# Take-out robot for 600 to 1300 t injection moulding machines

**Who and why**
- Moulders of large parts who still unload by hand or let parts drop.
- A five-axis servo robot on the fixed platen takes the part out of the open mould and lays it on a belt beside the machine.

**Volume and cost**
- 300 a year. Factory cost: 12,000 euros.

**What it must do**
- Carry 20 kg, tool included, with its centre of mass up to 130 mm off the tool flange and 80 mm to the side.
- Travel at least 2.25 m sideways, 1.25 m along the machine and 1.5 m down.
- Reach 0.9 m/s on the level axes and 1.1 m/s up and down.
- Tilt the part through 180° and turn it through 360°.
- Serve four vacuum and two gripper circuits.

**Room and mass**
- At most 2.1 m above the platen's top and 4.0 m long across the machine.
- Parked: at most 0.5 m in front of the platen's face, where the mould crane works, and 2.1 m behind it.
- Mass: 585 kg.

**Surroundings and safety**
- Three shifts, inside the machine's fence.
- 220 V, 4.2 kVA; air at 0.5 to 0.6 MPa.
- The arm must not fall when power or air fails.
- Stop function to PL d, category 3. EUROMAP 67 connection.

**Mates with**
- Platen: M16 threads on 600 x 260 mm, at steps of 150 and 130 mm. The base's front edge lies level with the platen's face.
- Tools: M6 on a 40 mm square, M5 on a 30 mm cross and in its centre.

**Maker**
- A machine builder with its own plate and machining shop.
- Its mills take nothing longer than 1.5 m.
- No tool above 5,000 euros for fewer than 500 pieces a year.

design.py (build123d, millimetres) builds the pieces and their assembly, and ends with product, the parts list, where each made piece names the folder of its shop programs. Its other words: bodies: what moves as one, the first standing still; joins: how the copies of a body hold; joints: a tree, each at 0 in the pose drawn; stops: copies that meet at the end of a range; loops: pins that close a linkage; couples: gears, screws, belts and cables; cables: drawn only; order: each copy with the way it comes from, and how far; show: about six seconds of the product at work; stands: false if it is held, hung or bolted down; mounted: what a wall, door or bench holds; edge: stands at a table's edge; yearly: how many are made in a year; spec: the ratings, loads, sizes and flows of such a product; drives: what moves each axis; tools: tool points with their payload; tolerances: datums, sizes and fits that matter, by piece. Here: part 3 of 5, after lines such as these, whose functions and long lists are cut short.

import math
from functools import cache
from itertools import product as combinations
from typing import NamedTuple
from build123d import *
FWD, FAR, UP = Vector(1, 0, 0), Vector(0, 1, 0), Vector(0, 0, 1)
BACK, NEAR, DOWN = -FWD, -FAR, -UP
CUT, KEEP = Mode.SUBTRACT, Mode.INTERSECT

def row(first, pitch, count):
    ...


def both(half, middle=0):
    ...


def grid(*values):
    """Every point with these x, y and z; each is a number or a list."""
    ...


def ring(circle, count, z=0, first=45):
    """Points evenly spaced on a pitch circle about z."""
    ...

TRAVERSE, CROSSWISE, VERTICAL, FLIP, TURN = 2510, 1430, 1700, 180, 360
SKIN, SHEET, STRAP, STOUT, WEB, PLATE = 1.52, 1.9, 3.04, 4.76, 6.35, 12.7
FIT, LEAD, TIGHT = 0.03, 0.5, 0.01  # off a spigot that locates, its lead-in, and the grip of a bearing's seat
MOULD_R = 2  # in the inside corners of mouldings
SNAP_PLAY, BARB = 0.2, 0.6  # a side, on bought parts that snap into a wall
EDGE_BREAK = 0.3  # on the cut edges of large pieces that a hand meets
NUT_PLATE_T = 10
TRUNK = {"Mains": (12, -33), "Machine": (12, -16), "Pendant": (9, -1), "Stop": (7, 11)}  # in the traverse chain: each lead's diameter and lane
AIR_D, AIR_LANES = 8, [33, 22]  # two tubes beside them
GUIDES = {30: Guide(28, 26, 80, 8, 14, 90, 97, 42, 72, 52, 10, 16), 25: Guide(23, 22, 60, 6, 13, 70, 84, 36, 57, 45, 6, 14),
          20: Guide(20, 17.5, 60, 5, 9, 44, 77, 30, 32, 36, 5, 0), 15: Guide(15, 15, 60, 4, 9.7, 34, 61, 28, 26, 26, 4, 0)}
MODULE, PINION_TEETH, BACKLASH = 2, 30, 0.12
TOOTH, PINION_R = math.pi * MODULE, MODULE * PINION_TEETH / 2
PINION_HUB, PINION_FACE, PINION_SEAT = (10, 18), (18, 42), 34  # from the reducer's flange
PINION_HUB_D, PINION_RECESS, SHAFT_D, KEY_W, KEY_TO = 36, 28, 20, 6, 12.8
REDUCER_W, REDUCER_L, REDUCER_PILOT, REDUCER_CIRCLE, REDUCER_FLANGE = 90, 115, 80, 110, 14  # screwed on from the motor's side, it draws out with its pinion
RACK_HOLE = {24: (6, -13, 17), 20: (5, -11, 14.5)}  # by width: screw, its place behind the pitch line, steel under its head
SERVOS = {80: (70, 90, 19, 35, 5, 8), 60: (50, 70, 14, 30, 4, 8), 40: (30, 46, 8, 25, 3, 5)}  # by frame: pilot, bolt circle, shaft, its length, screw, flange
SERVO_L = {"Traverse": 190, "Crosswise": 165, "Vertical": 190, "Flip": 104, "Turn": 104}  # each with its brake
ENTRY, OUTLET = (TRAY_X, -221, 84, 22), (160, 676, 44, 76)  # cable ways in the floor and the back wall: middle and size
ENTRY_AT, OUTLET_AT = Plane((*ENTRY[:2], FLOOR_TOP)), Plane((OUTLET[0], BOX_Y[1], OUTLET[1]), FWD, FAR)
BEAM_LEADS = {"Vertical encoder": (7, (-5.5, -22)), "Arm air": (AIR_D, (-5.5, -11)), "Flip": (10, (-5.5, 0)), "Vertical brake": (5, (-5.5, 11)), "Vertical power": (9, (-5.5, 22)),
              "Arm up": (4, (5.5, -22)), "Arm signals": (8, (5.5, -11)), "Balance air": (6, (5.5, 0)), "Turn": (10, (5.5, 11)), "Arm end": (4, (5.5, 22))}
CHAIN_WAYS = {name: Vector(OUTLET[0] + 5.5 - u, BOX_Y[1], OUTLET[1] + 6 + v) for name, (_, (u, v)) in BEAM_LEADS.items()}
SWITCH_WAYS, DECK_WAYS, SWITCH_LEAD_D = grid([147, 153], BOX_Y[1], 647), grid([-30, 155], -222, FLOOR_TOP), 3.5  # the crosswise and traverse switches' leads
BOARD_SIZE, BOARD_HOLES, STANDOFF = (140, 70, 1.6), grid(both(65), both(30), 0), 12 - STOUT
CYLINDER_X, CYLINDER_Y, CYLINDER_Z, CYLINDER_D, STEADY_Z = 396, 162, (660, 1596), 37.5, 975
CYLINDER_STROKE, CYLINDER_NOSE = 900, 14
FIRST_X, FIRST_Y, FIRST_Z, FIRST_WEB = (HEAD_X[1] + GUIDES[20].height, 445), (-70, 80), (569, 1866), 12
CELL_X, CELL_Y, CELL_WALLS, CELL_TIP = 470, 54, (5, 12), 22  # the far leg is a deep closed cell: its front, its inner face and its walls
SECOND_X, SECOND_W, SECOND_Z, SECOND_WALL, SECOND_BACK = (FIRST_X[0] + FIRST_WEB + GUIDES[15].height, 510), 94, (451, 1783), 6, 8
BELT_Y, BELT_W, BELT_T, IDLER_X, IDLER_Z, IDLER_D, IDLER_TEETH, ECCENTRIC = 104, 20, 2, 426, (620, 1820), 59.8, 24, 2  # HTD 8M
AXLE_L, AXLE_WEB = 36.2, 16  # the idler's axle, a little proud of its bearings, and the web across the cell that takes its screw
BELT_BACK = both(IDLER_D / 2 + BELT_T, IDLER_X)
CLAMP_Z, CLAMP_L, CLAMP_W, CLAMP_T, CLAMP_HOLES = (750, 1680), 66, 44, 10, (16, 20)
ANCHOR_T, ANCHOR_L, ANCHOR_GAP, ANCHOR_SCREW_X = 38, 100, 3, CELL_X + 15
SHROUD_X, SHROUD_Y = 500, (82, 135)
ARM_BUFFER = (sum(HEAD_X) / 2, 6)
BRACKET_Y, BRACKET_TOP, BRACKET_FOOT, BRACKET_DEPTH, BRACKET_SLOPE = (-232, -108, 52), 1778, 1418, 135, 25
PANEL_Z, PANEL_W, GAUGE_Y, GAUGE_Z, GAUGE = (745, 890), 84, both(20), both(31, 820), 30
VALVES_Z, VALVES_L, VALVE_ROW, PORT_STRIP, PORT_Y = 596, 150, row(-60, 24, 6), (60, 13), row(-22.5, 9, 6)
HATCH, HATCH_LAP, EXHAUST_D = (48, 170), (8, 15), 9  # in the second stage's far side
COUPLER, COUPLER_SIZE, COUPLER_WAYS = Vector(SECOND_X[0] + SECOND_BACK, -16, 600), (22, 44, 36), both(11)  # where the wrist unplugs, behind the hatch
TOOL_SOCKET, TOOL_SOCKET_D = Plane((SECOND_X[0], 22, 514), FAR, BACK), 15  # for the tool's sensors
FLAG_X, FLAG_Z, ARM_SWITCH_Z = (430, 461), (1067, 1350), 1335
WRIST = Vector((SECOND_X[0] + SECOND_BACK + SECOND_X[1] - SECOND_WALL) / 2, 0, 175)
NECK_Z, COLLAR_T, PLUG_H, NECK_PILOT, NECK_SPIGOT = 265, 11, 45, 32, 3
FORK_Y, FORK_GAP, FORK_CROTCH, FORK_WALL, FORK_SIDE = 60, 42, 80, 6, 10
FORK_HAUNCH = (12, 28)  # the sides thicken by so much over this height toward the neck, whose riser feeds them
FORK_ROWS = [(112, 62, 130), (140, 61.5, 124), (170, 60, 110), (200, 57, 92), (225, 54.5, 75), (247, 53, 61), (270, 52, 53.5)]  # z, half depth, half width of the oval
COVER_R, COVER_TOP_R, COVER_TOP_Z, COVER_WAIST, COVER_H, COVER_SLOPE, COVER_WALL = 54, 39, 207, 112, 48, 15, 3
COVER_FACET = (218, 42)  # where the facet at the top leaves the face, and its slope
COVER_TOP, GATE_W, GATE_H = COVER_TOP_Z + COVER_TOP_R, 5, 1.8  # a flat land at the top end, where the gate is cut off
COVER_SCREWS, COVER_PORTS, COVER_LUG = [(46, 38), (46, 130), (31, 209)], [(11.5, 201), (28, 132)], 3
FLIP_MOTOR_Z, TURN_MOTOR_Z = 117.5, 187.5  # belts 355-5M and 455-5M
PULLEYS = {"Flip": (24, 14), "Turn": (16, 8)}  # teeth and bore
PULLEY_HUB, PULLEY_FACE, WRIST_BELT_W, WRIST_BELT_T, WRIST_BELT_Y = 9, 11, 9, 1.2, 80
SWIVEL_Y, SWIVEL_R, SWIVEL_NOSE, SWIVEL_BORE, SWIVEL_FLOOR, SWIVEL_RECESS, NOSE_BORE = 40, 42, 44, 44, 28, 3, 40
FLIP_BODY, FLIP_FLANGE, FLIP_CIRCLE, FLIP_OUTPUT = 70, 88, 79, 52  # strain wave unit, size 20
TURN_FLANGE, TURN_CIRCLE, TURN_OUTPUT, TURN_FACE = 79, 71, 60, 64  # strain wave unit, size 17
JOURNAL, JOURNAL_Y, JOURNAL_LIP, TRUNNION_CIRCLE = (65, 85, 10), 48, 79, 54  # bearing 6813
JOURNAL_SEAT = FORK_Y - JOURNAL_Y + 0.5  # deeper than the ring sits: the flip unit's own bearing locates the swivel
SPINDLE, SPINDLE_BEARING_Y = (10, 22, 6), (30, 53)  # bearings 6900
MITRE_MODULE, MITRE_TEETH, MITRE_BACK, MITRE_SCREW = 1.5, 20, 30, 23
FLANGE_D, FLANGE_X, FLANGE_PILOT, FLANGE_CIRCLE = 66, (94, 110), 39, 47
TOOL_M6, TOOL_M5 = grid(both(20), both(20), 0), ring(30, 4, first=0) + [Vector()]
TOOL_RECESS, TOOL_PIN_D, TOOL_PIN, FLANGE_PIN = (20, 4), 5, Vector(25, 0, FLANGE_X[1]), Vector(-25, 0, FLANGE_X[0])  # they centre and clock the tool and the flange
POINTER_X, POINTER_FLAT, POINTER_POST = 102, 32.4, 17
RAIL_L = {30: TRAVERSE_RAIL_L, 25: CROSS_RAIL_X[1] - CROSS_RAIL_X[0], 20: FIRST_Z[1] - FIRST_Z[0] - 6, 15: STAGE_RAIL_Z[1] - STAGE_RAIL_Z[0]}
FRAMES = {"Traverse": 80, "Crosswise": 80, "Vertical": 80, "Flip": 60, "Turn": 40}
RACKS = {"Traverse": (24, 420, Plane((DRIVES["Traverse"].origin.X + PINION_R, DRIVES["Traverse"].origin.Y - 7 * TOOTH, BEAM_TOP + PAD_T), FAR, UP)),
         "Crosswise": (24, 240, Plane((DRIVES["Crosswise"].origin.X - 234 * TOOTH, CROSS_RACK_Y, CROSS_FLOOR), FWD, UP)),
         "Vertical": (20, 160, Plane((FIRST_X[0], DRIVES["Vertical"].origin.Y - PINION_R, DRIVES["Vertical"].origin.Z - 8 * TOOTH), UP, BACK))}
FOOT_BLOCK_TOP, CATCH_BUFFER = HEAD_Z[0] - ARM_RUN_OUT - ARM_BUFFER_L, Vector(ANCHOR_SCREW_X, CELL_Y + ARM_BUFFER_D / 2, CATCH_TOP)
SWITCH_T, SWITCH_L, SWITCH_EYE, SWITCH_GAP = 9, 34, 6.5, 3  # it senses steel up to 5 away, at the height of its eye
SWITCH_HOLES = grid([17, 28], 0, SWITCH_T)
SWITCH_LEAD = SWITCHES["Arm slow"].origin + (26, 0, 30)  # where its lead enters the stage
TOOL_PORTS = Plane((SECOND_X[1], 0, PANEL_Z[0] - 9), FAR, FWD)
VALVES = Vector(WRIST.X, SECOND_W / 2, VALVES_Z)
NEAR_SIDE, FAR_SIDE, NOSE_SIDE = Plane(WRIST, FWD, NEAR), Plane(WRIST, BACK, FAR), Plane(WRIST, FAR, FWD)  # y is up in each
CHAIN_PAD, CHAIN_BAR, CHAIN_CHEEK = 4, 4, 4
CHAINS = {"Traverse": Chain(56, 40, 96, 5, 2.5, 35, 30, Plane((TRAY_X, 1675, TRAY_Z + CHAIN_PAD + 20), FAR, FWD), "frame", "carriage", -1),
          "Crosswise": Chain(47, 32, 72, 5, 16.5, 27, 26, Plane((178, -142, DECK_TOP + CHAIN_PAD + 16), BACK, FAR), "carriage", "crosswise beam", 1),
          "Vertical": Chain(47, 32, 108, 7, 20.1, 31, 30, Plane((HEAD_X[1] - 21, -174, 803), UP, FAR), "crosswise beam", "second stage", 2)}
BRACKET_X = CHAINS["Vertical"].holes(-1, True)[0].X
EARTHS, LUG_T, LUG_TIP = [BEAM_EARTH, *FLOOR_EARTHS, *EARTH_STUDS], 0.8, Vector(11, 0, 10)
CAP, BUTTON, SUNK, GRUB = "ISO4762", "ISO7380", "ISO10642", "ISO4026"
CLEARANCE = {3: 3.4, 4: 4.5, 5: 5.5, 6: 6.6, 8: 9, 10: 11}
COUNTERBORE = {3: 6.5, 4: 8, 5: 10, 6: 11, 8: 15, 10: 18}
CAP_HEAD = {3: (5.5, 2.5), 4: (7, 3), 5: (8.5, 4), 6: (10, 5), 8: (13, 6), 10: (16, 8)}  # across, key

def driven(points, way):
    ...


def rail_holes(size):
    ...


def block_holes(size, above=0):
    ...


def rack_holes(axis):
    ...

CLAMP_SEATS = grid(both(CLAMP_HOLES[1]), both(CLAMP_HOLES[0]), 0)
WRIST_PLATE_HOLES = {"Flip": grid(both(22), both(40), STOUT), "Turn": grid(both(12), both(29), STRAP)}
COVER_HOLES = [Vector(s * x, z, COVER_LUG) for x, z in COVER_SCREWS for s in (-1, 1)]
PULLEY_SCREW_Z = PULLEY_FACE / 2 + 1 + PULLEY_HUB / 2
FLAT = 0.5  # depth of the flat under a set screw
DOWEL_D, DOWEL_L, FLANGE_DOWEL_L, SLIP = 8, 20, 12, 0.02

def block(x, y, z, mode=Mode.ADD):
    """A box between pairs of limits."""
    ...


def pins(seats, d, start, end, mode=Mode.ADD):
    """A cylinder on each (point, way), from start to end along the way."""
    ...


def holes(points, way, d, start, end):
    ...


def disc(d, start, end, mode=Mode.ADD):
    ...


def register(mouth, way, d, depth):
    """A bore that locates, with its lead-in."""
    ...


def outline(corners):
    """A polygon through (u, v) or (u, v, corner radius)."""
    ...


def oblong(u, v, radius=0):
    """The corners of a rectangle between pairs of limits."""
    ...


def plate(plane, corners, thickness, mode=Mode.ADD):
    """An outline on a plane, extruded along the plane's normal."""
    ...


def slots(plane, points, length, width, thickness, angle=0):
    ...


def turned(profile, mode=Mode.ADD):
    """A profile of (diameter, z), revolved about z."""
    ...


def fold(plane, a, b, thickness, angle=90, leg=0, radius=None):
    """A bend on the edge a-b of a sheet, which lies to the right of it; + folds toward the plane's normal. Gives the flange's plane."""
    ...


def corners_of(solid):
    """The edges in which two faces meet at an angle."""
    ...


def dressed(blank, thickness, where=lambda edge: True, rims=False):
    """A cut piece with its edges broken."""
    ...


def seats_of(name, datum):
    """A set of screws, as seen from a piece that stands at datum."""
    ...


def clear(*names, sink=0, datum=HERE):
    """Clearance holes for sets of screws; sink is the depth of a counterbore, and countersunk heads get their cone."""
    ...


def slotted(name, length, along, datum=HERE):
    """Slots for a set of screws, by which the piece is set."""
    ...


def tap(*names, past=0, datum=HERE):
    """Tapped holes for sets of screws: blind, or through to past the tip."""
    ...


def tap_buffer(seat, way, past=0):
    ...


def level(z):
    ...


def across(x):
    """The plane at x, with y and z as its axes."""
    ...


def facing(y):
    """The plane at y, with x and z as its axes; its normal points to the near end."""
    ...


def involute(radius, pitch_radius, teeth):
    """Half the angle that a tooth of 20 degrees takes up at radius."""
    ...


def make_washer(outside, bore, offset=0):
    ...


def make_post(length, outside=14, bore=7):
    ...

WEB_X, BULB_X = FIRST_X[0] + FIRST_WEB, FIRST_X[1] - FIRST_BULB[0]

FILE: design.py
def end_plate(z, lug):
    """Closes an end of the first stage: it clears the second stage, and reaches back over the head and out to the shroud."""
    rear, throat, lip = ARM_BUFFER[0] - 15, WEB_X + 6, SHROUD_X - SKIN
    corners = [(rear, -30, 4), (FIRST_X[0] - 6, FIRST_Y[0], 3), (FIRST_X[1], FIRST_Y[0], 3), (FIRST_X[1], -56, 3), (throat, -56, 4),
               (throat, CELL_Y, 4), (CELL_X, CELL_Y, 4), (CELL_X, SHROUD_Y[0] + 2, 4), (lip, SHROUD_Y[0] + 2), (lip, SHROUD_Y[1] - SKIN - 0.5, 3)]
    side = SHROUD_Y[1] - SKIN - 0.5
    corners += [(CYLINDER_X + 16, side, 4), (CYLINDER_X + 16, CYLINDER_Y + 16, 12), (CYLINDER_X - 16, CYLINDER_Y + 16, 12), (CYLINDER_X - 16, FIRST_Y[1], 6)] if lug else [(FIRST_X[0] - 6, side, 3), (FIRST_X[0] - 6, FIRST_Y[1], 6)]
    plate(level(z), [*corners, (rear, 42, 4)], PLATE)
    tap("Shroud screw")


def make_foot_plate():
    with BuildPart() as piece:
        end_plate(FIRST_Z[0] - PLATE, lug=True)
        clear("Foot plate screw", "Foot block screw")
        holes([(CYLINDER_X, CYLINDER_Y, FIRST_Z[0])], DOWN, CLEARANCE[10], 0, PLATE)
    return piece.part


def make_crown_plate():
    with BuildPart() as piece:
        end_plate(FIRST_Z[1], lug=False)
        clear("Crown plate screw")
        tap_buffer((*ARM_BUFFER, FIRST_Z[1]), UP, past=1)
    return piece.part


def make_foot_block():
    with BuildPart() as piece:
        block(both(15, ARM_BUFFER[0]), both(33, ARM_BUFFER[1]), (FIRST_Z[0], FOOT_BLOCK_TOP))
        tap("Foot block screw")
        holes([(ARM_BUFFER[0] - 9, ARM_BUFFER[1] - 33, FOOT_BLOCK_TOP - 8)], FAR, 5.5, 0, 6)
        tap_buffer((*ARM_BUFFER, FOOT_BLOCK_TOP), DOWN)
    return piece.part


AXLE_PROFILE = [(0, 0), (32, 0), (32, 9), (25, 9), (25, 12), (20, 12), (20, AXLE_L - 0.5), (19, AXLE_L), (0, AXLE_L)]


def make_idler_axle():
    """Its hole lies off centre, so that turning it tensions the belt"""
    with BuildPart() as piece:
        turned(AXLE_PROFILE)
        holes([(ECCENTRIC, 0, 0)], UP, 10.5, 0, AXLE_L)
        holes([(-16, 0, 4.5)], FWD, 4.5, 0, 8)  # for the tommy bar that turns it
    return piece.part


def make_axle_washer():
    return make_washer(26, CLEARANCE[10], ECCENTRIC)


def belt_shroud_blank():
    front, heel = across(SHROUD_X - SKIN), SHROUD_Y[1] - 2 * SKIN
    z = (FIRST_Z[0] - PLATE - 3, FIRST_Z[1] + PLATE + 3)
    with BuildPart() as piece:
        plate(front, oblong((SHROUD_Y[0], heel), z), SKIN)
        fold(front, (heel, z[1]), (heel, z[0]), SKIN, -90, leg=72)
        clear("Shroud screw")
    return piece.part


def make_belt_shroud():
    return dressed(belt_shroud_blank(), SKIN)


def stage_flag_blank():
    """Its folded edge faces the arm's slow switch over the top of the stroke; its slots set the gap."""
    side, heel = facing(FIRST_Y[0]), FLAG_X[1] - 2 * SHEET
    with BuildPart() as piece:
        plate(side, [(FLAG_X[0], FLAG_Z[0], 2), (heel, FLAG_Z[0]), (heel, FLAG_Z[1]), (FLAG_X[0], FLAG_Z[1], 2)], SHEET)
        fold(side, (heel, FLAG_Z[1]), (heel, FLAG_Z[0]), SHEET, -90, leg=18)
        slotted("Flag screw", 8, FWD)
    return piece.part


def make_stage_flag():
    return dressed(stage_flag_blank(), SHEET)


# ---------------------------------------------------------------- second stage
SECOND_OUTSIDE = oblong(SECOND_X, both(SECOND_W / 2), 3)
SECOND_INSIDE = oblong((SECOND_X[0] + SECOND_BACK, SECOND_X[1] - SECOND_WALL), both(SECOND_W / 2 - SECOND_WALL), 3)
LEAD_IN = Vector(SECOND_X[1], 4, 1396)  # where the leads enter the stage


def make_second_stage():
    length = SECOND_Z[1] - SECOND_Z[0]
    with BuildPart() as piece:
        plate(level(SECOND_Z[0]), SECOND_OUTSIDE, length)
        plate(level(SECOND_Z[0]), SECOND_INSIDE, length, CUT)
        front = across(SECOND_X[1] - SECOND_WALL)
        plate(front, oblong(both(37.5), (GAUGE_Z[0] - 20, GAUGE_Z[1] + 20), 6.5), SECOND_WALL, CUT)
        slots(front, [Vector(0, TOOL_PORTS.origin.Z)], *PORT_STRIP, SECOND_WALL)
        slots(front, [Vector(LEAD_IN.Y, LEAD_IN.Z)], 64, 44, SECOND_WALL, 90)
        holes([SWITCH_LEAD], FAR, 6.6, 0, SECOND_WALL)
        plate(facing(VALVES.Y), oblong(both(HATCH[0] / 2, VALVES.X), both(HATCH[1] / 2, VALVES_Z), 8), SECOND_WALL, CUT)
        holes([TOOL_SOCKET.origin], FWD, TOOL_SOCKET_D, 0, SECOND_BACK)
        holes(grid(SECOND_X[1], both(25), PANEL_Z[0] - 23), BACK, 4, 0, SECOND_WALL)  # M4, for the clip of the tool's tubes
        tap("Second rail screw", "Bracket screw", "Panel screw", "Hatch screw", "Arm switch screw", past=2)
        tap("Stage cap screw")
        clear("Plug screw", "Coupler screw", "Belt anchor screw")
    return piece.part


def make_stage_cap():
    with BuildPart() as piece:
        plate(level(SECOND_Z[1]), SECOND_OUTSIDE, SHEET)
        clear("Stage cap screw")
    return piece.part


def make_valve_hatch():
    """Carries the valve block, which comes out with it once the arm is down; the ejectors blow out through it"""
    with BuildPart() as piece:
        plate(facing(VALVES.Y + SHEET), oblong(both(HATCH[0] / 2 + HATCH_LAP[0], VALVES.X), both(HATCH[1] / 2 + HATCH_LAP[1], VALVES_Z), 6), SHEET)
        holes([VALVES + UP * z for z in VALVE_ROW[1:-1]], FAR, EXHAUST_D, 0, SHEET)
        clear("Valve screw", "Hatch screw")
    return piece.part


def make_belt_anchor():
    """Reaches round the first stage's cell, and ties the belt's front run to the second stage"""
    z = both(ANCHOR_L / 2, CLAMP_Z[1])
    with BuildPart() as piece:
        block((BELT_BACK[1], BELT_BACK[1] + ANCHOR_T), (SECOND_W / 2, BELT_Y + CLAMP_W / 2), z)
        block((BELT_BACK[1], CELL_X + ANCHOR_GAP), (SECOND_W / 2, FIRST_Y[1] + ANCHOR_GAP), z, CUT)
        clear("Belt anchor screw", "Stage clamp screw", sink=15)
    return piece.part


def make_anchor_nut_plate():
    """Lies inside the second stage, behind the belt anchor"""
    wall = SECOND_W / 2 - SECOND_WALL
    with BuildPart() as piece:
        block(both(10, ANCHOR_SCREW_X), (wall - NUT_PLATE_T, wall), both(ANCHOR_L / 2, CLAMP_Z[1]))
        tap("Belt anchor screw", past=2)
    return piece.part


def chain_bracket_blank():
    """The slanted box that takes the vertical chain's moving end and leads its cables into the arm."""
    near, strip, far = BRACKET_Y[0], BRACKET_Y[1], BRACKET_Y[2] - 2 * SHEET
    under = lambda y: BRACKET_FOOT + 3 - (y - near) * math.tan(math.radians(BRACKET_SLOPE))
    front, depth = across(BRACKET_X), BRACKET_X - SECOND_X[1] - SHEET - 1
    with BuildPart() as piece:
        plate(front, [(near, under(near)), (far, under(far)), (far, under(far) + BRACKET_DEPTH - 6), (strip, under(strip) + BRACKET_DEPTH - 6, 60),
                      (strip, BRACKET_TOP, 8), (near, BRACKET_TOP, 8)], SHEET)
        side = fold(front, (near, under(near) + 2), (near, BRACKET_TOP - 12), SHEET, -90)
        length = BRACKET_TOP - 14 - under(near)
        plate(side, [(0, 0), (length, 0), (length, 10, 4), (105, 10, 40), (45, depth, 3), (0, depth)], SHEET)
        fold(front, (far - 3, under(far - 3)), (near + 3, under(near + 3)), SHEET, -90, leg=depth)
        fold(front, (far, under(far) + BRACKET_DEPTH - 9), (far, under(far) + 45), SHEET, -90, leg=depth)
        clear("Bracket screw", "Vertical tow screw")
        holes(grid(BRACKET_X, [-217, -186, -163, -132], CHAINS["Vertical"].holes(-1, True)[0].Z - 17), FWD, 3.4, 0, SHEET)  # for cable ties
    return piece.part


def make_chain_bracket():
    blank, on_front = chain_bracket_blank(), lambda edge: edge.bounding_box().min.X > BRACKET_X - EDGE_BREAK
    with BuildPart() as piece:  # the edges of its front, then those of its flanges
        add(dressed(blank, SHEET, on_front))
        add(dressed(blank, SHEET, lambda edge: not on_front(edge)), mode=KEEP)
    return piece.part


def make_bracket_post():
    return make_post(BRACKET_X - SECOND_X[1], 12, 6)


def make_switch_panel():
    with BuildPart() as piece:
        plate(across(SECOND_X[1]), oblong(both(PANEL_W / 2), PANEL_Z, 6), SHEET)
        for p in grid(0, GAUGE_Y, GAUGE_Z):
            plate(across(SECOND_X[1]), oblong(both(GAUGE / 2 + SNAP_PLAY, p.Y), both(GAUGE / 2 + SNAP_PLAY, p.Z)), SHEET, CUT)
        clear("Panel screw")
    return piece.part


# ---------------------------------------------------------------- wrist
AT_WRIST = Pos(WRIST)


def make_wrist_plug():
    """Fills the second stage's foot and carries the fork."""
    half = ((SECOND_X[1] - SECOND_WALL - WRIST.X) - 0.25, SECOND_W / 2 - SECOND_WALL - 0.25)
    with BuildPart() as piece:
        with BuildSketch(level(NECK_Z)):
            Ellipse(53, 56)
            Rectangle(98, 104, mode=KEEP)
        extrude(amount=COLLAR_T)
        plate(level(NECK_Z + COLLAR_T), oblong(both(half[0]), both(half[1]), 5), PLUG_H)
        disc(NECK_PILOT - FIT, NECK_Z - NECK_SPIGOT, NECK_Z)
        chamfer(piece.edges().group_by(Axis.Z)[0] + piece.edges().group_by(Axis.Z)[-1], LEAD)
        disc(24, NECK_Z - NECK_SPIGOT, NECK_Z + COLLAR_T + PLUG_H, CUT)
        clear("Neck screw", datum=AT_WRIST)
        tap("Plug screw", datum=AT_WRIST)
    return piece.part


def fork_body(inset=0):
    """The fork's skin before its sides are faced: ovals that round off into the neck, on a straight oval column that rises from the flip axis."""
    z, depth, width = FORK_ROWS[0]
    with BuildPart() as body:
        for height, a, b in FORK_ROWS:
            with BuildSketch(level(height)):
                Ellipse(a - inset, b - inset)
        loft()
        with BuildSketch():
            Ellipse(depth - inset, width - inset)
        extrude(amount=z)
    return body.part

def fork_casting(stock):
    """The fork as it leaves the sand, but solid; stock lies on the faces that are machined, with their draft."""
    lean = 70 * math.tan(math.radians(1.5))
    _, depth, width = FORK_ROWS[0]
    with BuildPart() as body:
        with BuildSketch():
            Ellipse(depth, width)
            Rectangle(depth, 2 * FORK_Y + 20, align=(Align.MIN, Align.CENTER), mode=KEEP)
        revolve(axis=Axis.Y, revolution_arc=180)
        add(fork_body())
        tilt = lean * bool(stock)
        side, top = FORK_Y + stock + tilt, NECK_Z + stock + tilt
        loft([across(x) * outline(oblong(both(side - less), (-80, top - less))) for x, less in ((-70, tilt), (0, 0), (70, tilt))], ruled=True, mode=KEEP)
        loft([across(x) * outline(oblong(both(FORK_GAP + more), (-90, FORK_CROTCH + more), 8)) for x, more in ((-70, lean), (0, 0), (70, lean))], ruled=True, mode=CUT)
        for s in (-1, 1):  # the scoop over the crotch
            plate(facing(FORK_GAP), [(s * 58.5, FORK_CROTCH - 4), (s * 62.5, 120), (s * 70, 120), (s * 70, FORK_CROTCH - 4)], 2 * FORK_GAP, CUT)
    return body.part


def fork_core(prints=0):
    """The motor room, with a window on each side and the cable way in the neck."""
    half, floor, roof = FORK_Y - FORK_SIDE, FORK_CROTCH + FORK_WALL, NECK_Z - 22
    side = [(half, floor, 6), (half, roof - FORK_HAUNCH[1], 6), (half - FORK_HAUNCH[0], roof, 6)]
    with BuildPart() as core:
        add(fork_body(FORK_WALL + 1))
        plate(across(-70), side + [(-y, z, radius) for y, z, radius in reversed(side)], 140, KEEP)
        plate(facing(-FORK_GAP), oblong(both(33), (FLIP_MOTOR_Z - 31, FLIP_MOTOR_Z + 33), 3), FORK_Y - FORK_GAP + 4 + prints)
        plate(facing(FORK_Y + 4 + prints), oblong(both(23), both(23, TURN_MOTOR_Z), 3), FORK_Y - FORK_GAP + 4 + prints)
        plate(facing(-FORK_GAP), oblong(both(39.5), both(11, FLIP_MOTOR_Z), 3), FORK_Y - FORK_GAP + 4 + prints)  # ways for the motors' plugs
        plate(facing(FORK_Y + 4 + prints), oblong(both(29.5), both(11, TURN_MOTOR_Z), 3), FORK_Y - FORK_GAP + 4 + prints)
        disc(26, NECK_Z - 30, NECK_Z + 4 + prints)
    return core.part


def make_wrist_fork():
    with BuildPart() as piece:
        add(fork_casting(0))
        add(fork_core(), mode=CUT)
        register(NEAR * FORK_Y, FAR, FLIP_BODY, FORK_Y)
        holes([Vector()], FAR, JOURNAL_LIP, 0, FORK_Y)
        register(FAR * FORK_Y, NEAR, JOURNAL[1] - 2 * TIGHT, JOURNAL_SEAT)
        register(UP * NECK_Z, DOWN, NECK_PILOT, NECK_SPIGOT + 1)
        tap("Neck screw", "Flip reducer screw", "Flip plate screw", "Turn plate screw", "Wrist cover screw", datum=AT_WRIST)
    return piece.part


def cover_outline(inset):
    """Round about the flip axis, straight to the waist, then narrowing to a round top."""
    rise, less = COVER_TOP_Z - COVER_WAIST, COVER_R - COVER_TOP_R
    sweep = (rise ** 2 + COVER_R ** 2 - COVER_TOP_R ** 2) / (2 * less)
    shoulder = Vector(0, COVER_TOP_Z) + Vector(sweep - COVER_R, rise).normalized() * (COVER_TOP_R - inset)
    half = COVER_R - inset
    with BuildSketch() as shape:
        with BuildLine():
            ThreePointArc((-half, 0), (0, -half), (half, 0))
            Line((half, 0), (half, COVER_WAIST))
            RadiusArc((half, COVER_WAIST), shoulder, inset - sweep)
            ThreePointArc(shoulder, (0, COVER_TOP_Z + COVER_TOP_R - inset), (-shoulder.X, shoulder.Y))
            RadiusArc((-shoulder.X, shoulder.Y), (-half, COVER_WAIST), inset - sweep)
            Line((-half, COVER_WAIST), (-half, 0))
        make_face()
    return shape.sketch


def cover_body(wall):
    """The cover's skin, or with wall its inside, less the wells of its screws."""
    height = COVER_H - wall
    corners_above = lambda solid: [edge for edge in corners_of(solid) if edge.center().Z > COVER_LUG]
    with BuildPart() as body:
        extrude(cover_outline(wall), height, dir=UP, taper=math.degrees(math.atan2(COVER_SLOPE, COVER_H)))
        if not wall:
            fillet(body.edges().group_by(Axis.Z)[-1], 2)
        split(bisect_by=Plane((0, COVER_FACET[0], COVER_H), FWD, UP.rotate(Axis.X, -COVER_FACET[1])).offset(-wall), keep=Keep.BOTTOM)
        if wall:
            fillet(corners_above(body.part), MOULD_R)
        with Locations(*((p.X, p.Y, 0 if wall else COVER_LUG) for p in COVER_HOLES)):
            radius = 4.3 + (2.5 if wall else 0)
            Cone(radius, radius + 1, COVER_H, align=(Align.CENTER, Align.CENTER, Align.MIN), mode=CUT)
        if wall:  # the roots of the wells
            fillet(corners_above(body.part), MOULD_R / 2)
        else:  # sunk seats of four spare ports
            holes([(s * x, z, COVER_H) for x, z in COVER_PORTS for s in (-1, 1)], DOWN, 13, 0, 1)
    return body.part


def cover_pins():
    with BuildPart() as rods:
        pins(driven(COVER_HOLES, DOWN), CLEARANCE[4], 0, COVER_LUG)
        pins(driven([(s * x, z, COVER_H - 1) for x, z in COVER_PORTS for s in (-1, 1)], DOWN), 9, 0, COVER_WALL - 1)
    return rods.part


def make_wrist_cover():
    with BuildPart() as piece:
        add(cover_body(0))
        add(cover_body(COVER_WALL), mode=CUT)
        add(cover_pins(), mode=CUT)
        block(both(GATE_W / 2), (COVER_TOP - COVER_WALL / 2, COVER_TOP), (0, GATE_H))
    return piece.part


def motor_plate(axis, half, thickness):
    """Carries a wrist motor in its window; the slots tension the belt"""
    pilot, circle, _, _, screw, _ = SERVOS[FRAMES[axis]]
    with BuildPart() as piece:
        plate(Plane.XY, oblong(both(half[0]), both(half[1]), 6), thickness)
        disc(pilot + 0.2, 0, thickness, CUT)
        slots(Plane.XY, WRIST_PLATE_HOLES[axis], 8, 4.8, thickness, 90)
        holes(ring(circle, 4), UP, screw, 0, thickness)
    return piece.part


def make_flip_motor_plate():
    return motor_plate("Flip", (34, 50), STOUT)


def make_turn_motor_plate():
    return motor_plate("Turn", (22, 37), STRAP)


def make_swivel():
    with BuildPart() as piece:
        with BuildSketch(facing(SWIVEL_Y)):
            Circle(SWIVEL_R)
            Rectangle(SWIVEL_NOSE, 2 * SWIVEL_R, align=(Align.MIN, Align.CENTER))
        extrude(amount=2 * SWIVEL_Y)
        register(FAR * SWIVEL_Y, NEAR, SWIVEL_BORE, SWIVEL_Y + SWIVEL_FLOOR)
        register(NEAR * SWIVEL_Y, FAR, FLIP_OUTPUT, SWIVEL_RECESS)
        register(FWD * SWIVEL_NOSE, BACK, NOSE_BORE, SWIVEL_NOSE)
        holes([Vector()], BACK, 6, 0, SWIVEL_R)  # for the grease nipple
        clear("Swivel screw", datum=AT_WRIST)
        tap("Trunnion screw", "Turn reducer screw", "Zero block screw", datum=AT_WRIST)
    return piece.part


def trunnion_profile(stock=0):
    """stock is left on the diameters of the three bearing seats, for grinding."""
    seat, (inner, outer), end = SPINDLE[1] - TIGHT - stock, SPINDLE_BEARING_Y, JOURNAL_Y + JOURNAL[2] + 3
    spigot, journal, mouth, way = SWIVEL_BORE - FIT, JOURNAL[0] + TIGHT + stock, SPINDLE[1] + 2 * LEAD, SPINDLE[1] - 3
    return [(seat, inner + LEAD), (mouth, inner), (spigot - 2 * LEAD, inner), (spigot, inner + LEAD), (spigot, SWIVEL_Y), (JOURNAL[0] - 2 * LEAD, SWIVEL_Y),
            (journal, SWIVEL_Y + LEAD), (journal, end - 3), (JOURNAL[0] + 5, end - 3), (JOURNAL[0] + 5, end), (mouth, end), (seat, end - LEAD), (seat, outer),
            (way, outer), (way, inner + SPINDLE[2]), (seat, inner + SPINDLE[2])]


def make_trunnion():
    """The swivel's far journal, and the housing of the spindle's bearings; z counts from the turn axis"""
    with BuildPart() as piece:
        turned(trunnion_profile())
        clear("Trunnion screw", sink=5, datum=FAR_SIDE)
    return piece.part


SPINDLE_ENDS = (12, WRIST_BELT_Y + PULLEY_SCREW_Z + 4.5)
SPINDLE_FLATS = [(SPINDLE[0] / 2 - FLAT, both(4, MITRE_SCREW)), (PULLEYS["Turn"][1] / 2 - FLAT, (SPINDLE_ENDS[1] - 9, SPINDLE_ENDS[1]))]  # x, z


def spindle_profile(stock=0):
    """stock is left on the diameter of the bearings' seat, for grinding."""
    d, seat, nose, (start, end) = SPINDLE[0] - FIT, SPINDLE[0] + TIGHT / 2 + stock, PULLEYS["Turn"][1] - FIT, SPINDLE_ENDS
    collar, shoulder = SPINDLE_BEARING_Y[1] + SPINDLE[2], WRIST_BELT_Y - PULLEY_FACE / 2 - 1
    return [(0, start), (d - 2 * LEAD, start), (d, start + LEAD), (d, MITRE_BACK), (seat, MITRE_BACK + LEAD), (seat, collar), (13, collar), (13, shoulder),
            (nose, shoulder), (nose, end - LEAD), (nose - 2 * LEAD, end), (0, end)]


def make_spindle():
    """Takes the turn drive along the flip axis, from pulley to mitre gear"""
    with BuildPart() as piece:
        turned(spindle_profile())
        for x, z in SPINDLE_FLATS:
            block((x, SPINDLE[0]), both(SPINDLE[0]), z, CUT)
    return piece.part


def flange_profile():
    (back, face), pilot, rim = FLANGE_X, FLANGE_PILOT - FIT, FLANGE_D - 2 * LEAD
    return [(0, back - 3), (pilot - 2 * LEAD, back - 3), (pilot, back - 3 + LEAD), (pilot, back), (rim, back), (FLANGE_D, back + LEAD), (FLANGE_D, face - LEAD), (rim, face), (0, face)]


def make_tool_flange():
    """z counts from the flip axis."""
    back, face = FLANGE_X
    with BuildPart() as piece:
        turned(flange_profile())
        block(both(10), (POINTER_FLAT, FLANGE_D), (back, face), CUT)
        clear("Flange screw", sink=5, datum=NOSE_SIDE)
        holes(TOOL_M6, UP, 6, back, face)
        holes(TOOL_M5, UP, 5, back - 3, face)
        register(UP * face, DOWN, *TOOL_RECESS)
        holes([TOOL_PIN], DOWN, TOOL_PIN_D + TIGHT, 0, face - back)
        holes([FLANGE_PIN], UP, TOOL_PIN_D - TIGHT, 0, 9)
        tap("Pointer screw", datum=NOSE_SIDE)
    return piece.part


def make_zero_pointer():
    with BuildPart() as piece:
        plate(level(POINTER_FLAT + POINTER_POST), oblong((66, POINTER_X + 5), both(4.5), 2), SHEET)
        clear("Pointer screw", datum=AT_WRIST)
    return piece.part


def make_pointer_post():
    return make_post(POINTER_POST, 7, 4)


def make_zero_block():
    """The mark that the pointer is set to."""
    with BuildPart() as piece:
        block((12, 62), both(15), (SWIVEL_R, SWIVEL_R + 6))
        clear("Zero block screw", datum=AT_WRIST)
    return piece.part


# ---------------------------------------------------------------- bought: fasteners and bearings
def hexagon(across_flats, start, end, mode=Mode.ADD):
    with BuildSketch(level(start)) as shape:
        RegularPolygon(across_flats / 2, 6, major_radius=False)
    extrude(shape.sketch, end - start, mode=mode)


@cache
def make_screw(kind, d, length):
    head, key = CAP_HEAD[d]
    wide, high = {3: 5.7, 4: 7.6, 5: 9.5, 6: 10.5}.get(d, 0), 0.55 * d
    top = {CAP: [(d, 0), (head, 0), (head, 0.9 * d), (0.9 * head, d), (0, d)], BUTTON: [(d, 0), (wide, 0), (wide, 0.15 * high), (0.8 * wide, 0.6 * high), (0.45 * wide, high), (0, high)],
           SUNK: [(d, -0.62 * d), (2.24 * d, 0), (0, 0)], GRUB: [(d, 0), (0, 0)]}[kind]
    with BuildPart() as piece:
        turned([(0, -length), (d - 1, -length), (d, 0.5 - length), *top])
        hexagon(key if kind == CAP else d / 2 + 0.5 * (kind != GRUB), top[-1][1] - 0.4 * d, top[-1][1], CUT)
    return piece.part


def make_nut(d, across_flats, height):
    with BuildPart() as piece:
        hexagon(across_flats, 0, height)
        disc(d, 0, height, CUT)
    return piece.part


def make_stud(d, length):
    with BuildPart() as piece:
        turned([(0, 0), (d, 0), (d, length - 0.5), (d - 1, length), (0, length)])
    return piece.part


def make_dowel(d, length):
    with BuildPart() as piece:
        disc(d, 0, length)
        chamfer(piece.edges().filter_by(GeomType.CIRCLE), d / 10)
    return piece.part


def make_grease_nipple():
    with BuildPart() as piece:
        turned([(0, -6), (6, -6), (6, 3), (4.5, 5), (6.5, 7.5), (6.5, 9), (4, 11), (0, 11)])
        hexagon(7, 0, 3)
        disc(2, -6, 11, CUT)
    return piece.part


def make_earth_lug():
    """A ring terminal whose barrel is bent upright."""
    with BuildPart() as piece:
        disc(10, 0, LUG_T)
        block((0, LUG_TIP.X), both(2), (0, LUG_T))
        pins([(LUG_TIP, DOWN)], 5, 0, LUG_TIP.Z)
        disc(5.3, 0, LUG_T, CUT)
    return piece.part


def make_standoff():
    return make_post(STANDOFF + STOUT, 4.2, 3)


@cache
def make_bearing_ring(bore, outside, width, inner):
    race = bore + 0.32 * (outside - bore)
    with BuildPart() as piece:
        disc(race if inner else outside, 0, width)
        disc(bore if inner else race + 0.1, 0, width, CUT)
    return piece.part


# ---------------------------------------------------------------- bought: guides, racks, motors and reducers
def rail_section(size, play=0):
    g = GUIDES[size]
    half, waist, top = g.rail_w / 2 + play, g.rail_w * 0.36 + play, g.rail_h + play
    side = [(half, -play), (half, 0.3 * g.rail_h + play), (waist, 0.42 * g.rail_h + play), (waist, 0.62 * g.rail_h - play), (half, 0.76 * g.rail_h - play), (half, top)]
    return side + [(-y, z) for y, z in reversed(side)]


def make_rail(size):
    g = GUIDES[size]
    with BuildPart() as piece:
        plate(across(-RAIL_L[size] / 2), rail_section(size), RAIL_L[size])
        with BuildSketch():  # the ends lead into the blocks
            plan = Rectangle(RAIL_L[size], g.rail_w + 2)
            chamfer(plan.vertices(), 2)
        extrude(amount=g.rail_h, mode=KEEP)
        holes(rail_holes(size), DOWN, CLEARANCE[g.screw], 0, g.rail_h)
        holes(rail_holes(size), UP, CAP_HEAD[g.screw][0] + (1 if size > 15 else 0.5), 0, g.rail_h)
    return piece.part


def block_thread_depth(size):
    return GUIDES[size].flange or GUIDES[size].thread + 1


def nipple(size):
    """The foot of a block's nipple."""
    g = GUIDES[size]
    return Vector(g.block_l / 2, 0, (g.rail_h + g.height) / 2)


def make_guide_block(size):
    g = GUIDES[size]
    half, lift = (g.across - g.thread - 5) / 2 if g.flange else g.block_w / 2, 0.15 * g.height
    with BuildPart() as piece:
        block(both(0.36 * g.block_l), both(half), (lift, g.height))
        block(both(g.block_l / 2), both(half - 0.6), (lift + 0.5, g.height - 0.8))  # end caps and wipers
        if g.flange:
            block(both(0.36 * g.block_l), both(g.block_w / 2), (g.height - g.flange, g.height))
        pins([(nipple(size), FWD)], size / 4, 0, size / 3)
        plate(across(-g.block_l), rail_section(size, 0.04), 2 * g.block_l, CUT)
        holes(block_holes(size), DOWN, CLEARANCE[g.thread] if size == 25 else g.thread, 0, block_thread_depth(size))
    return piece.part


def make_rack(axis):
    """Drawn in one length; the long ones are butted from lengths of a metre"""
    width, teeth, _ = RACKS[axis]
    slope, root = math.tan(math.radians(20)), -1.25 * MODULE
    flanks = [(TOOTH / 4 + root * slope, root), (TOOTH / 4 + MODULE * slope, MODULE), (0.75 * TOOTH - MODULE * slope, MODULE), (0.75 * TOOTH - root * slope, root)]
    edge = [(start + x, y) for start in row(0, TOOTH, teeth) for x, y in flanks]
    screw = RACK_HOLE[width][0]
    with BuildPart() as piece:
        plate(Plane.XY, [(0, MODULE - width), (teeth * TOOTH, MODULE - width), (teeth * TOOTH, root), *reversed(edge), (0, root)], width)
        with Locations(*((p.X, p.Y, width) for p in rack_holes(axis))):
            CounterBoreHole(CLEARANCE[screw] / 2, COUNTERBORE[screw] / 2, width - RACK_HOLE[width][2], width)
    return piece.part


def rotor_profile(axis, play=0):
    frame, length = FRAMES[axis], SERVO_L[axis]
    shaft, core = SERVOS[frame][2] + 2 * play, frame / 2 + 2 * play
    reach = SERVOS[frame][3]
    return [(0, 0.3 * frame - length - play), (core, 0.3 * frame - length - play), (core, play - 14), (shaft, play - 14), (shaft, reach), (0, reach)]


def motor_plugs(axis):
    """Where the power and encoder leads leave a motor, in its own coordinates."""
    frame, length = FRAMES[axis], SERVO_L[axis]
    return [Vector(0, -frame / 2 - 8, z) for z in (-0.52 * length, 14 - length)] if frame == 80 else [Vector(frame / 2 + 4, 0, 14 - length)]


def make_motor(axis):
    """An AC servo's stator with its encoder, its plugs and, where it has one, its brake."""
    frame, length = FRAMES[axis], SERVO_L[axis]
    pilot, circle, _, _, screw, flange = SERVOS[frame]
    with BuildPart() as piece:
        plate(level(-flange), oblong(both(frame / 2), both(frame / 2), frame / 16), flange)
        with BuildSketch(level(-length)):
            Rectangle(frame, frame)
            Rectangle(circle - CAP_HEAD[screw][0] - 1.5, circle - CAP_HEAD[screw][0] - 1.5, rotation=45, mode=KEEP)
            with PolarLocations(frame / 2, 4), GridLocations(0, frame / 8, 1, 3):
                Rectangle(2, frame / 20, mode=CUT)  # ribs
        extrude(amount=length - flange)
        disc(pilot - FIT, 0, 2.5)
        for p in motor_plugs(axis):
            block(both(13 if frame == 80 else 5, p.X - (frame < 80)), both(9, p.Y + (frame == 80)), both(12 if frame == 80 else 8, p.Z))
        holes(ring(circle, 4), DOWN, CLEARANCE[screw], 0, flange)
        turned(rotor_profile(axis, 0.05), CUT)
    return piece.part


def make_rotor(axis):
    shaft, reach = SERVOS[FRAMES[axis]][2:4]
    with BuildPart() as piece:
        turned(rotor_profile(axis))
        if FRAMES[axis] < 80:
            block((shaft / 2 - FLAT, shaft), both(shaft), (5, reach), CUT)
    return piece.part


def grown(profile, play):
    """The room for a stepped shaft (diameter, z), given from its low end."""
    out = []
    for before, (d, z), after in zip([profile[0], *profile], profile, [*profile[1:], profile[-1]]):
        rise = (after[0] - d if after[1] == z else 0) + (d - before[0] if before[1] == z else 0)
        out.append((d + 2 * play * (d > 0), z - math.copysign(play, rise)))
    return out


def steps(*parts):
    """The profile of a shaft from (diameter, start, end) steps."""
    return [(0, parts[0][1]), *((d, z) for d, *ends in parts for z in ends), (0, parts[-1][2])]


REDUCER_OUTPUT = steps((60, -55, -20), (25, -20, PINION_HUB[0]), (SHAFT_D - 0.02, PINION_HUB[0], PINION_SEAT - 1))
REDUCER_INPUT = steps((40, -107, -78), (14, -78, -72), (24, -72, -66), (14, -66, -55.5))


def make_reducer():
    """The case of a two-stage planetary reducer, with its motor adapter."""
    pilot, circle = SERVOS[80][:2]
    with BuildPart() as piece:
        plate(level(-REDUCER_FLANGE), oblong(both(REDUCER_W / 2), both(REDUCER_W / 2), 6), REDUCER_FLANGE)
        disc(REDUCER_PILOT - FIT, -78, 4)
        plate(level(-REDUCER_L), oblong(both(40), both(40), 5), REDUCER_L - 75)
        turned(grown(REDUCER_OUTPUT, 0.05), CUT)
        turned(grown(REDUCER_INPUT, 0.05), CUT)
        turned(steps((pilot, -REDUCER_L, 4 - REDUCER_L), (52, 4 - REDUCER_L, -77)), CUT)
        disc(20, -60, -50, CUT)
        holes([(14.5, 0, -98)], FAR, 11, 0, 40)  # the way to the hub's screw
        holes(ring(REDUCER_CIRCLE, 4), DOWN, CLEARANCE[6], 0, REDUCER_FLANGE)
        holes(ring(REDUCER_CIRCLE, 4), DOWN, COUNTERBORE[6], REDUCER_FLANGE, REDUCER_L)  # the screws and their driver pass the adapter's corners
        holes(ring(circle, 4, -REDUCER_L), UP, 5, 0, 16)
    return piece.part


def make_reducer_output():
    with BuildPart() as piece:
        turned(REDUCER_OUTPUT)
        block((0, KEY_TO - 0.3), both(KEY_W / 2 - 0.01), (PINION_HUB[0] + 2, PINION_SEAT - 3))  # key
        disc(6, PINION_SEAT - 17, PINION_SEAT, CUT)
    return piece.part


def make_reducer_input():
    """Sun shaft with the slit hub that clamps the motor's shaft."""
    with BuildPart() as piece:
        turned(REDUCER_INPUT)
        disc(SERVOS[80][2], -107, -79, CUT)
        block((0, 20), both(0.75), (-107, -86), CUT)
        seat = [(14.5, 6, -98)]
        holes(seat, FAR, 9.5, 0, 20)
        holes(seat, NEAR, 5.5, 0, 6)
        holes(seat, NEAR, 5, 0, 26)
    return piece.part


# Strain wave units with crossed-roller output bearing, input bearings and lip seals; z counts from where the wrist's axes cross.
FLIP_OUT = steps((FLIP_OUTPUT - FIT, SWIVEL_Y - SWIVEL_RECESS, 46), (60, 46, 52), (FLIP_OUTPUT - FIT, 52, 54))
FLIP_IN = steps((14, 54.5, 57), (46, 57, 64), (20, 64, WRIST_BELT_Y - PULLEY_FACE / 2 - 1), (14, WRIST_BELT_Y - PULLEY_FACE / 2 - 1, WRIST_BELT_Y + PULLEY_SCREW_Z + 4.5))
TURN_OUT = steps((44, 55, 58), (52, 58, 62), (44, 62, TURN_FACE + 0.5), (TURN_OUTPUT, TURN_FACE + 0.5, FLANGE_X[0]))
TURN_IN = steps((SPINDLE[0], 12, MITRE_BACK), (13, MITRE_BACK, 46), (38, 46, 52), (13, 52, 54.5))


def make_flip_reducer():
    with BuildPart() as piece:
        turned(steps((FLIP_BODY - FIT, FORK_GAP + 0.5, FORK_Y), (FLIP_FLANGE, FORK_Y, FORK_Y + 8), (40, FORK_Y + 8, FORK_Y + 12)))
        turned(grown(FLIP_OUT, 0.05), CUT)
        turned(grown(FLIP_IN, 0.05), CUT)
        disc(20, 53, 57, CUT)
        clear("Flip reducer screw", datum=NEAR_SIDE)
    return piece.part


def make_flip_output():
    with BuildPart() as piece:
        turned(FLIP_OUT)
        pins(seats_of("Swivel screw", NEAR_SIDE), 6, 0, 23, CUT)
    return piece.part


def make_flip_input():
    with BuildPart() as piece:
        turned(FLIP_IN)
        block((7 - FLAT, 8), both(8), both(4.5, WRIST_BELT_Y + PULLEY_SCREW_Z), CUT)
    return piece.part


def make_turn_reducer():
    with BuildPart() as piece:
        turned(steps((NOSE_BORE - FIT, MITRE_BACK + 3, SWIVEL_NOSE), (TURN_FLANGE, SWIVEL_NOSE, TURN_FACE)))
        turned(grown(TURN_OUT, 0.05), CUT)
        turned(grown(TURN_IN, 0.05), CUT)
        disc(14, 52, 56, CUT)
        clear("Turn reducer screw", datum=NOSE_SIDE)
        pins(seats_of("Turn reducer screw", NOSE_SIDE), 7.4, -5, 0, CUT)
    return piece.part


def make_turn_output():
    with BuildPart() as piece:
        turned(TURN_OUT)
        disc(FLANGE_PILOT, FLANGE_X[0] - 5, FLANGE_X[0], CUT)
        pins(seats_of("Flange screw", NOSE_SIDE), 4, 0, 23, CUT)
        holes([FLANGE_PIN], DOWN, TOOL_PIN_D + SLIP, 0, 8)
    return piece.part


def make_turn_input():
    with BuildPart() as piece:
        turned(TURN_IN)
        block((SPINDLE[0] / 2 - FLAT, 8), both(8), both(4, MITRE_SCREW), CUT)
    return piece.part


def make_mitre_gear():
    """Straight teeth that run to the origin; they stand a quarter pitch off x, so that two like gears mesh."""
    pitch_r = MITRE_MODULE * MITRE_TEETH / 2
    cone = pitch_r * math.sqrt(2)  # also the pitch radius on the back cone
    rises = [k * MITRE_MODULE for k in (-1.25, -0.8, -0.35, 0.1, 0.55, 1)]
    flank = [(math.tan(math.pi / 4 + math.atan(h / cone)), involute(cone + h, cone, MITRE_TEETH * math.sqrt(2)) * math.sqrt(2)) for h in rises]
    rim = [(r, middle + side * half) for middle in row(math.pi / 2 / MITRE_TEETH, 2 * math.pi / MITRE_TEETH, MITRE_TEETH) for side in (-1, 1) for r, half in flank[::-side]]
    with BuildPart() as piece:
        loft([level(z) * outline([(z * r * math.cos(a), z * r * math.sin(a)) for r, a in rim]) for z in (9, 18)], ruled=True)
        turned([(0, 12.6), (17.6, 12.6), (24, 9.4), (34, 9.4), (34, 13), (25, 17.5), (0, 17.5)], KEEP)
        turned(steps((22, 17, MITRE_BACK - 2), (13, MITRE_BACK - 2, MITRE_BACK)))
        disc(SPINDLE[0], 0, MITRE_BACK, CUT)
        holes([(0, 0, MITRE_SCREW)], FWD, 4, 0, 12)
    return piece.part


def pulley_d(axis):
    return PULLEYS[axis][0] * 5 / math.pi - 1.14  # HTD 5M


def toothed_rim(d, teeth, groove, start, end):
    with BuildSketch(level(start)) as rim:
        Circle(d / 2)
        with PolarLocations(d / 2 - groove / 6, teeth):
            Circle(groove / 2, mode=CUT)
    extrude(rim.sketch, end - start)


def make_pulley(axis):
    teeth, bore = PULLEYS[axis]
    half = PULLEY_FACE / 2
    with BuildPart() as piece:
        toothed_rim(pulley_d(axis), teeth, 3, -half, half)
        for z in (-half - 1, half):
            disc(pulley_d(axis) + 5, z, z + 1)
        disc(bore + 12, half + 1, half + 1 + PULLEY_HUB)
        disc(bore, -half - 1, half + 1 + PULLEY_HUB, CUT)
        holes([(0, 0, PULLEY_SCREW_Z)], FWD, 4, 0, 20)
    return piece.part


def make_idler():
    """z counts from the first stage's side."""
    with BuildPart() as piece:
        toothed_rim(IDLER_D, IDLER_TEETH, 5, 12.5, 35.5)
        for z in (10, 35.5):
            disc(IDLER_D + 6, z, z + 2.5)
        disc(42 - TIGHT, 12, 38, CUT)
        disc(38, 10, 12, CUT)
    return piece.part


def make_belt(d, span, width, thickness):
    """A toothed belt round wheels at the origin and span up y, drawn as its back."""
    with BuildPart() as piece:
        with BuildSketch(level(-width / 2)):
            with Locations((0, span / 2)):
                SlotCenterToCenter(span, d + 2 * thickness, rotation=90)
                SlotCenterToCenter(span, d, rotation=90, mode=CUT)
        extrude(amount=width)
    return piece.part


def make_belt_clamp():
    with BuildPart() as piece:
        block(both(CLAMP_L / 2), both(CLAMP_W / 2), (0, CLAMP_T))
        holes(grid(row(-24, 8, 7), -BELT_W / 2, 0), FAR, 4, 0, BELT_W)
        holes(CLAMP_SEATS, UP, 5, 0, CLAMP_T)
    return piece.part


# ---------------------------------------------------------------- bought: chains, air and electrics
@cache
def make_chain_link(axis, end=False):
    """Outer cheeks with the eye, inner cheeks with the pin, and two bars; an end link has a pad in their place, with two threaded inserts."""
    chain = CHAINS[axis]
    pitch, half, side = chain.pitch, chain.height / 2, chain.width / 2
    with BuildPart() as piece:
        for x, inner, outer in ((0, side - CHAIN_CHEEK, side), (pitch, side - 2 * CHAIN_CHEEK, side - CHAIN_CHEEK - 0.15)):
            pins([((x, 0, 0), UP)], chain.height, inner, outer)
            block((x, pitch / 2 + (4 if not x else -4)), both(half), (inner, outer))
        block(both(4, pitch / 2), both(half), (side - 2 * CHAIN_CHEEK, side))
        holes([Vector()], UP, 12.15, 0, side)
        pins([((pitch, 0, 0), UP)], 12, side - 2 * CHAIN_CHEEK, side - 0.5)
        mirror(about=Plane.XY)
        between = both(side - 2 * CHAIN_CHEEK + 0.5)
        bars = [(-half - CHAIN_PAD, CHAIN_BAR - half)] if end else [(-half, CHAIN_BAR - half), (half - CHAIN_BAR, half)]
        for y in bars:
            block((pitch / 2 - 4, pitch / 2 + 19), y, between)
        if end:
            block((pitch / 2 - 12, pitch / 2), bars[0], both(side - 2 * CHAIN_CHEEK - 1))
            for tapped in (True, False):
                holes(chain.pad_holes(tapped), FAR, 4 if tapped else CLEARANCE[4], 0, CHAIN_PAD + CHAIN_BAR)
    return piece.part


def make_buffer(d, length):
    with BuildPart() as piece:
        turned([(0, -12), (8, -12), (8, 0), (d, 0), (d, length - 5), (d - 7, length), (0, length)])
    return piece.part


def make_bush(hole, wall):
    """A snap-in cable bush; z = 0 is the face of its wall."""
    bore, shank, barb = hole - 3, hole - 2 * SNAP_PLAY, -wall - 0.05
    with BuildPart() as piece:
        turned([(bore, 1.6), (hole + 3, 1.6), (hole + 3, 0), (shank, 0), (shank, barb), (hole + 0.8, barb), (hole - 1, barb - 3), (bore, barb - 3)])
    return piece.part


def entry_plate(width, height, ways):
    """Its halves close round made-up leads, and it snaps into a cable way. z = 0 is the face of its wall, and ways are (point, lead's diameter)."""
    plate(Plane.XY, oblong(both(width / 2 + 3), both(height / 2 + 3), 12), 2)
    plate(level(-STOUT - 5), oblong(both(width / 2 - SNAP_PLAY), both(height / 2 - SNAP_PLAY), 10), STOUT + 5)
    for s in (-1, 1):
        plate(across(-8), [(s * (height / 2 - 1), -STOUT - 0.05), (s * (height / 2 + BARB), -STOUT - 0.05), (s * (height / 2 - 1), -STOUT - 5)], 16)
    for p, d in ways:
        holes([p], DOWN, d + 0.4, -2, STOUT + 5)


def make_floor_entry():
    with BuildPart() as piece:
        entry_plate(*ENTRY[2:], [(FWD * x, d) for d, x in [*TRUNK.values(), *((AIR_D, x) for x in AIR_LANES)]])
    return piece.part


def make_wall_entry():
    with BuildPart() as piece:
        ways = [*((p, BEAM_LEADS[name][0]) for name, p in CHAIN_WAYS.items()), *((p, SWITCH_LEAD_D) for p in SWITCH_WAYS)]
        entry_plate(*OUTLET[2:], [(OUTLET_AT.to_local_coords(p), d) for p, d in ways])
    return piece.part


def make_switch():
    """A flat proximity switch; it senses at x = 0, the end of its head."""
    with BuildPart() as piece:
        block((0, 12), both(10), (0, 2 * SWITCH_EYE))
        block((12, SWITCH_L), both(8), (0, SWITCH_T))
        holes(SWITCH_HOLES, DOWN, CLEARANCE[3], 0, SWITCH_T)
    return piece.part


def make_cylinder():
    """The balance cylinder's barrel, from its nose shoulder."""
    length = CYLINDER_Z[1] - CYLINDER_Z[0]
    with BuildPart() as piece:
        turned(steps((24, -16, 0), (CYLINDER_D, 0, length)))
        turned(steps((12.1, -16, CYLINDER_NOSE), (32, CYLINDER_NOSE, length - 6)), CUT)
        pins([((0, 0, 24), FAR)], 13, 17, 32)  # air port
        holes([(0, 0, 24)], FAR, 4, 0, 32)
        holes([(0, 0, length)], DOWN, 4, 0, 8)  # breather
    return piece.part


def make_piston_rod():
    """The piston keeps the same room at both ends of the arm's stroke."""
    foot, piston = FIRST_Z[0] - CYLINDER_Z[0], CYLINDER_NOSE + (CYLINDER_STROKE + VERTICAL / 2) / 2
    with BuildPart() as piece:
        turned(steps((10, foot - PLATE - 12, foot), (18, foot, foot + 14), (12, foot + 14, piston), (31.9, piston, piston + 16)))
    return piece.part


def make_filter_regulator():
    """About the point midway between the screws, on its bracket's back; x points to the pedestal."""
    with BuildPart() as piece:
        with Locations((-42, 0, 0)):
            for d, start, end in ((8, -185, -170), (22, -170, -160), (44, -160, -80), (38, -20, 30), (30, 30, 42)):
                disc(d, start, end)
        plate(level(-80), oblong((-68, -16), both(27), 6), 60)
        pins([((-68, 0, -50), BACK)], 42, 0, 20)  # gauge
        pins([((-42, 0, -50), FAR)], 18, -45, 45)  # ports
        block((-60, -24), (35, 50), (-59, -41))  # twin outlet
        block((-2, 0), both(30), (-70, 10))
        block((-17, -2), both(10), (-70, -30))
        holes(grid(0, both(20), 0), BACK, CLEARANCE[6], 0, 2)
    return piece.part


def make_balance_regulator():
    with BuildPart() as piece:
        block(both(50), both(16), (0, 2))
        block(both(36), both(22), (2, 50))
        turned(steps((40, 50, 86), (26, 86, 108)))
        pins([((0, 22, 30), FAR)], 30, 0, 14)  # gauge
        holes(grid(both(44), 0, 0), UP, CLEARANCE[4], 0, 2)
    return piece.part


def make_valve_block():
    """Four ejectors with their valves and two gripper valves, on one manifold; y = 0 is its back."""
    with BuildPart() as piece:
        block(both(19), (-12, 0), both(VALVES_L / 2))
        for z in VALVE_ROW:
            block(both(17), (-30, -12), both(9, z))
        holes(grid(0, 0, both(60)), NEAR, 4, 0, 9)
        holes(grid(0, 0, VALVE_ROW[1:-1]), NEAR, EXHAUST_D, 0, 10)  # silencers
    return piece.part


def make_wrist_coupler():
    """Two keyed sockets above for the arm's leads, and two below for the wrist's; x = 0 is its back."""
    depth, width, height = COUPLER_SIZE
    with BuildPart() as piece:
        block((0, depth), both(width / 2), both(height / 2))
        pins(driven(grid(depth / 2, COUPLER_WAYS, 0), UP), 17, -height / 2 - 12, height / 2 + 12)
        holes(grid(0, 10, both(10)), FWD, 4, 0, 10)
    return piece.part

def make_tool_socket():
    with BuildPart() as piece:
        add(make_bush(TOOL_SOCKET_D, SECOND_BACK))
        disc(12.5, -SECOND_BACK - 3, 11)
        disc(8.4, 3, 11, CUT)
    return piece.part


def make_vacuum_switch():
    """z = 0 is the panel's face; two barbs catch behind the panel."""
    with BuildPart() as piece:
        plate(Plane.XY, oblong(both(GAUGE / 2 + 2), both(GAUGE / 2 + 2), 2), 9)
        block(both(GAUGE / 2 - 0.1), both(GAUGE / 2 - 0.1), (-24, 0))
        for s in (-1, 1):
            plate(across(-6), [(s * (GAUGE / 2 - 1), -SHEET - 0.05), (s * (GAUGE / 2 + SNAP_PLAY + BARB), -SHEET - 0.05), (s * (GAUGE / 2 - 1), -9)], 12)
        block(both(11), (-7, 12), (8, 9), CUT)
        pins(driven(grid(row(-8, 8, 3), -12, 9), UP), 5, 0, 0.8)  # keys
    return piece.part
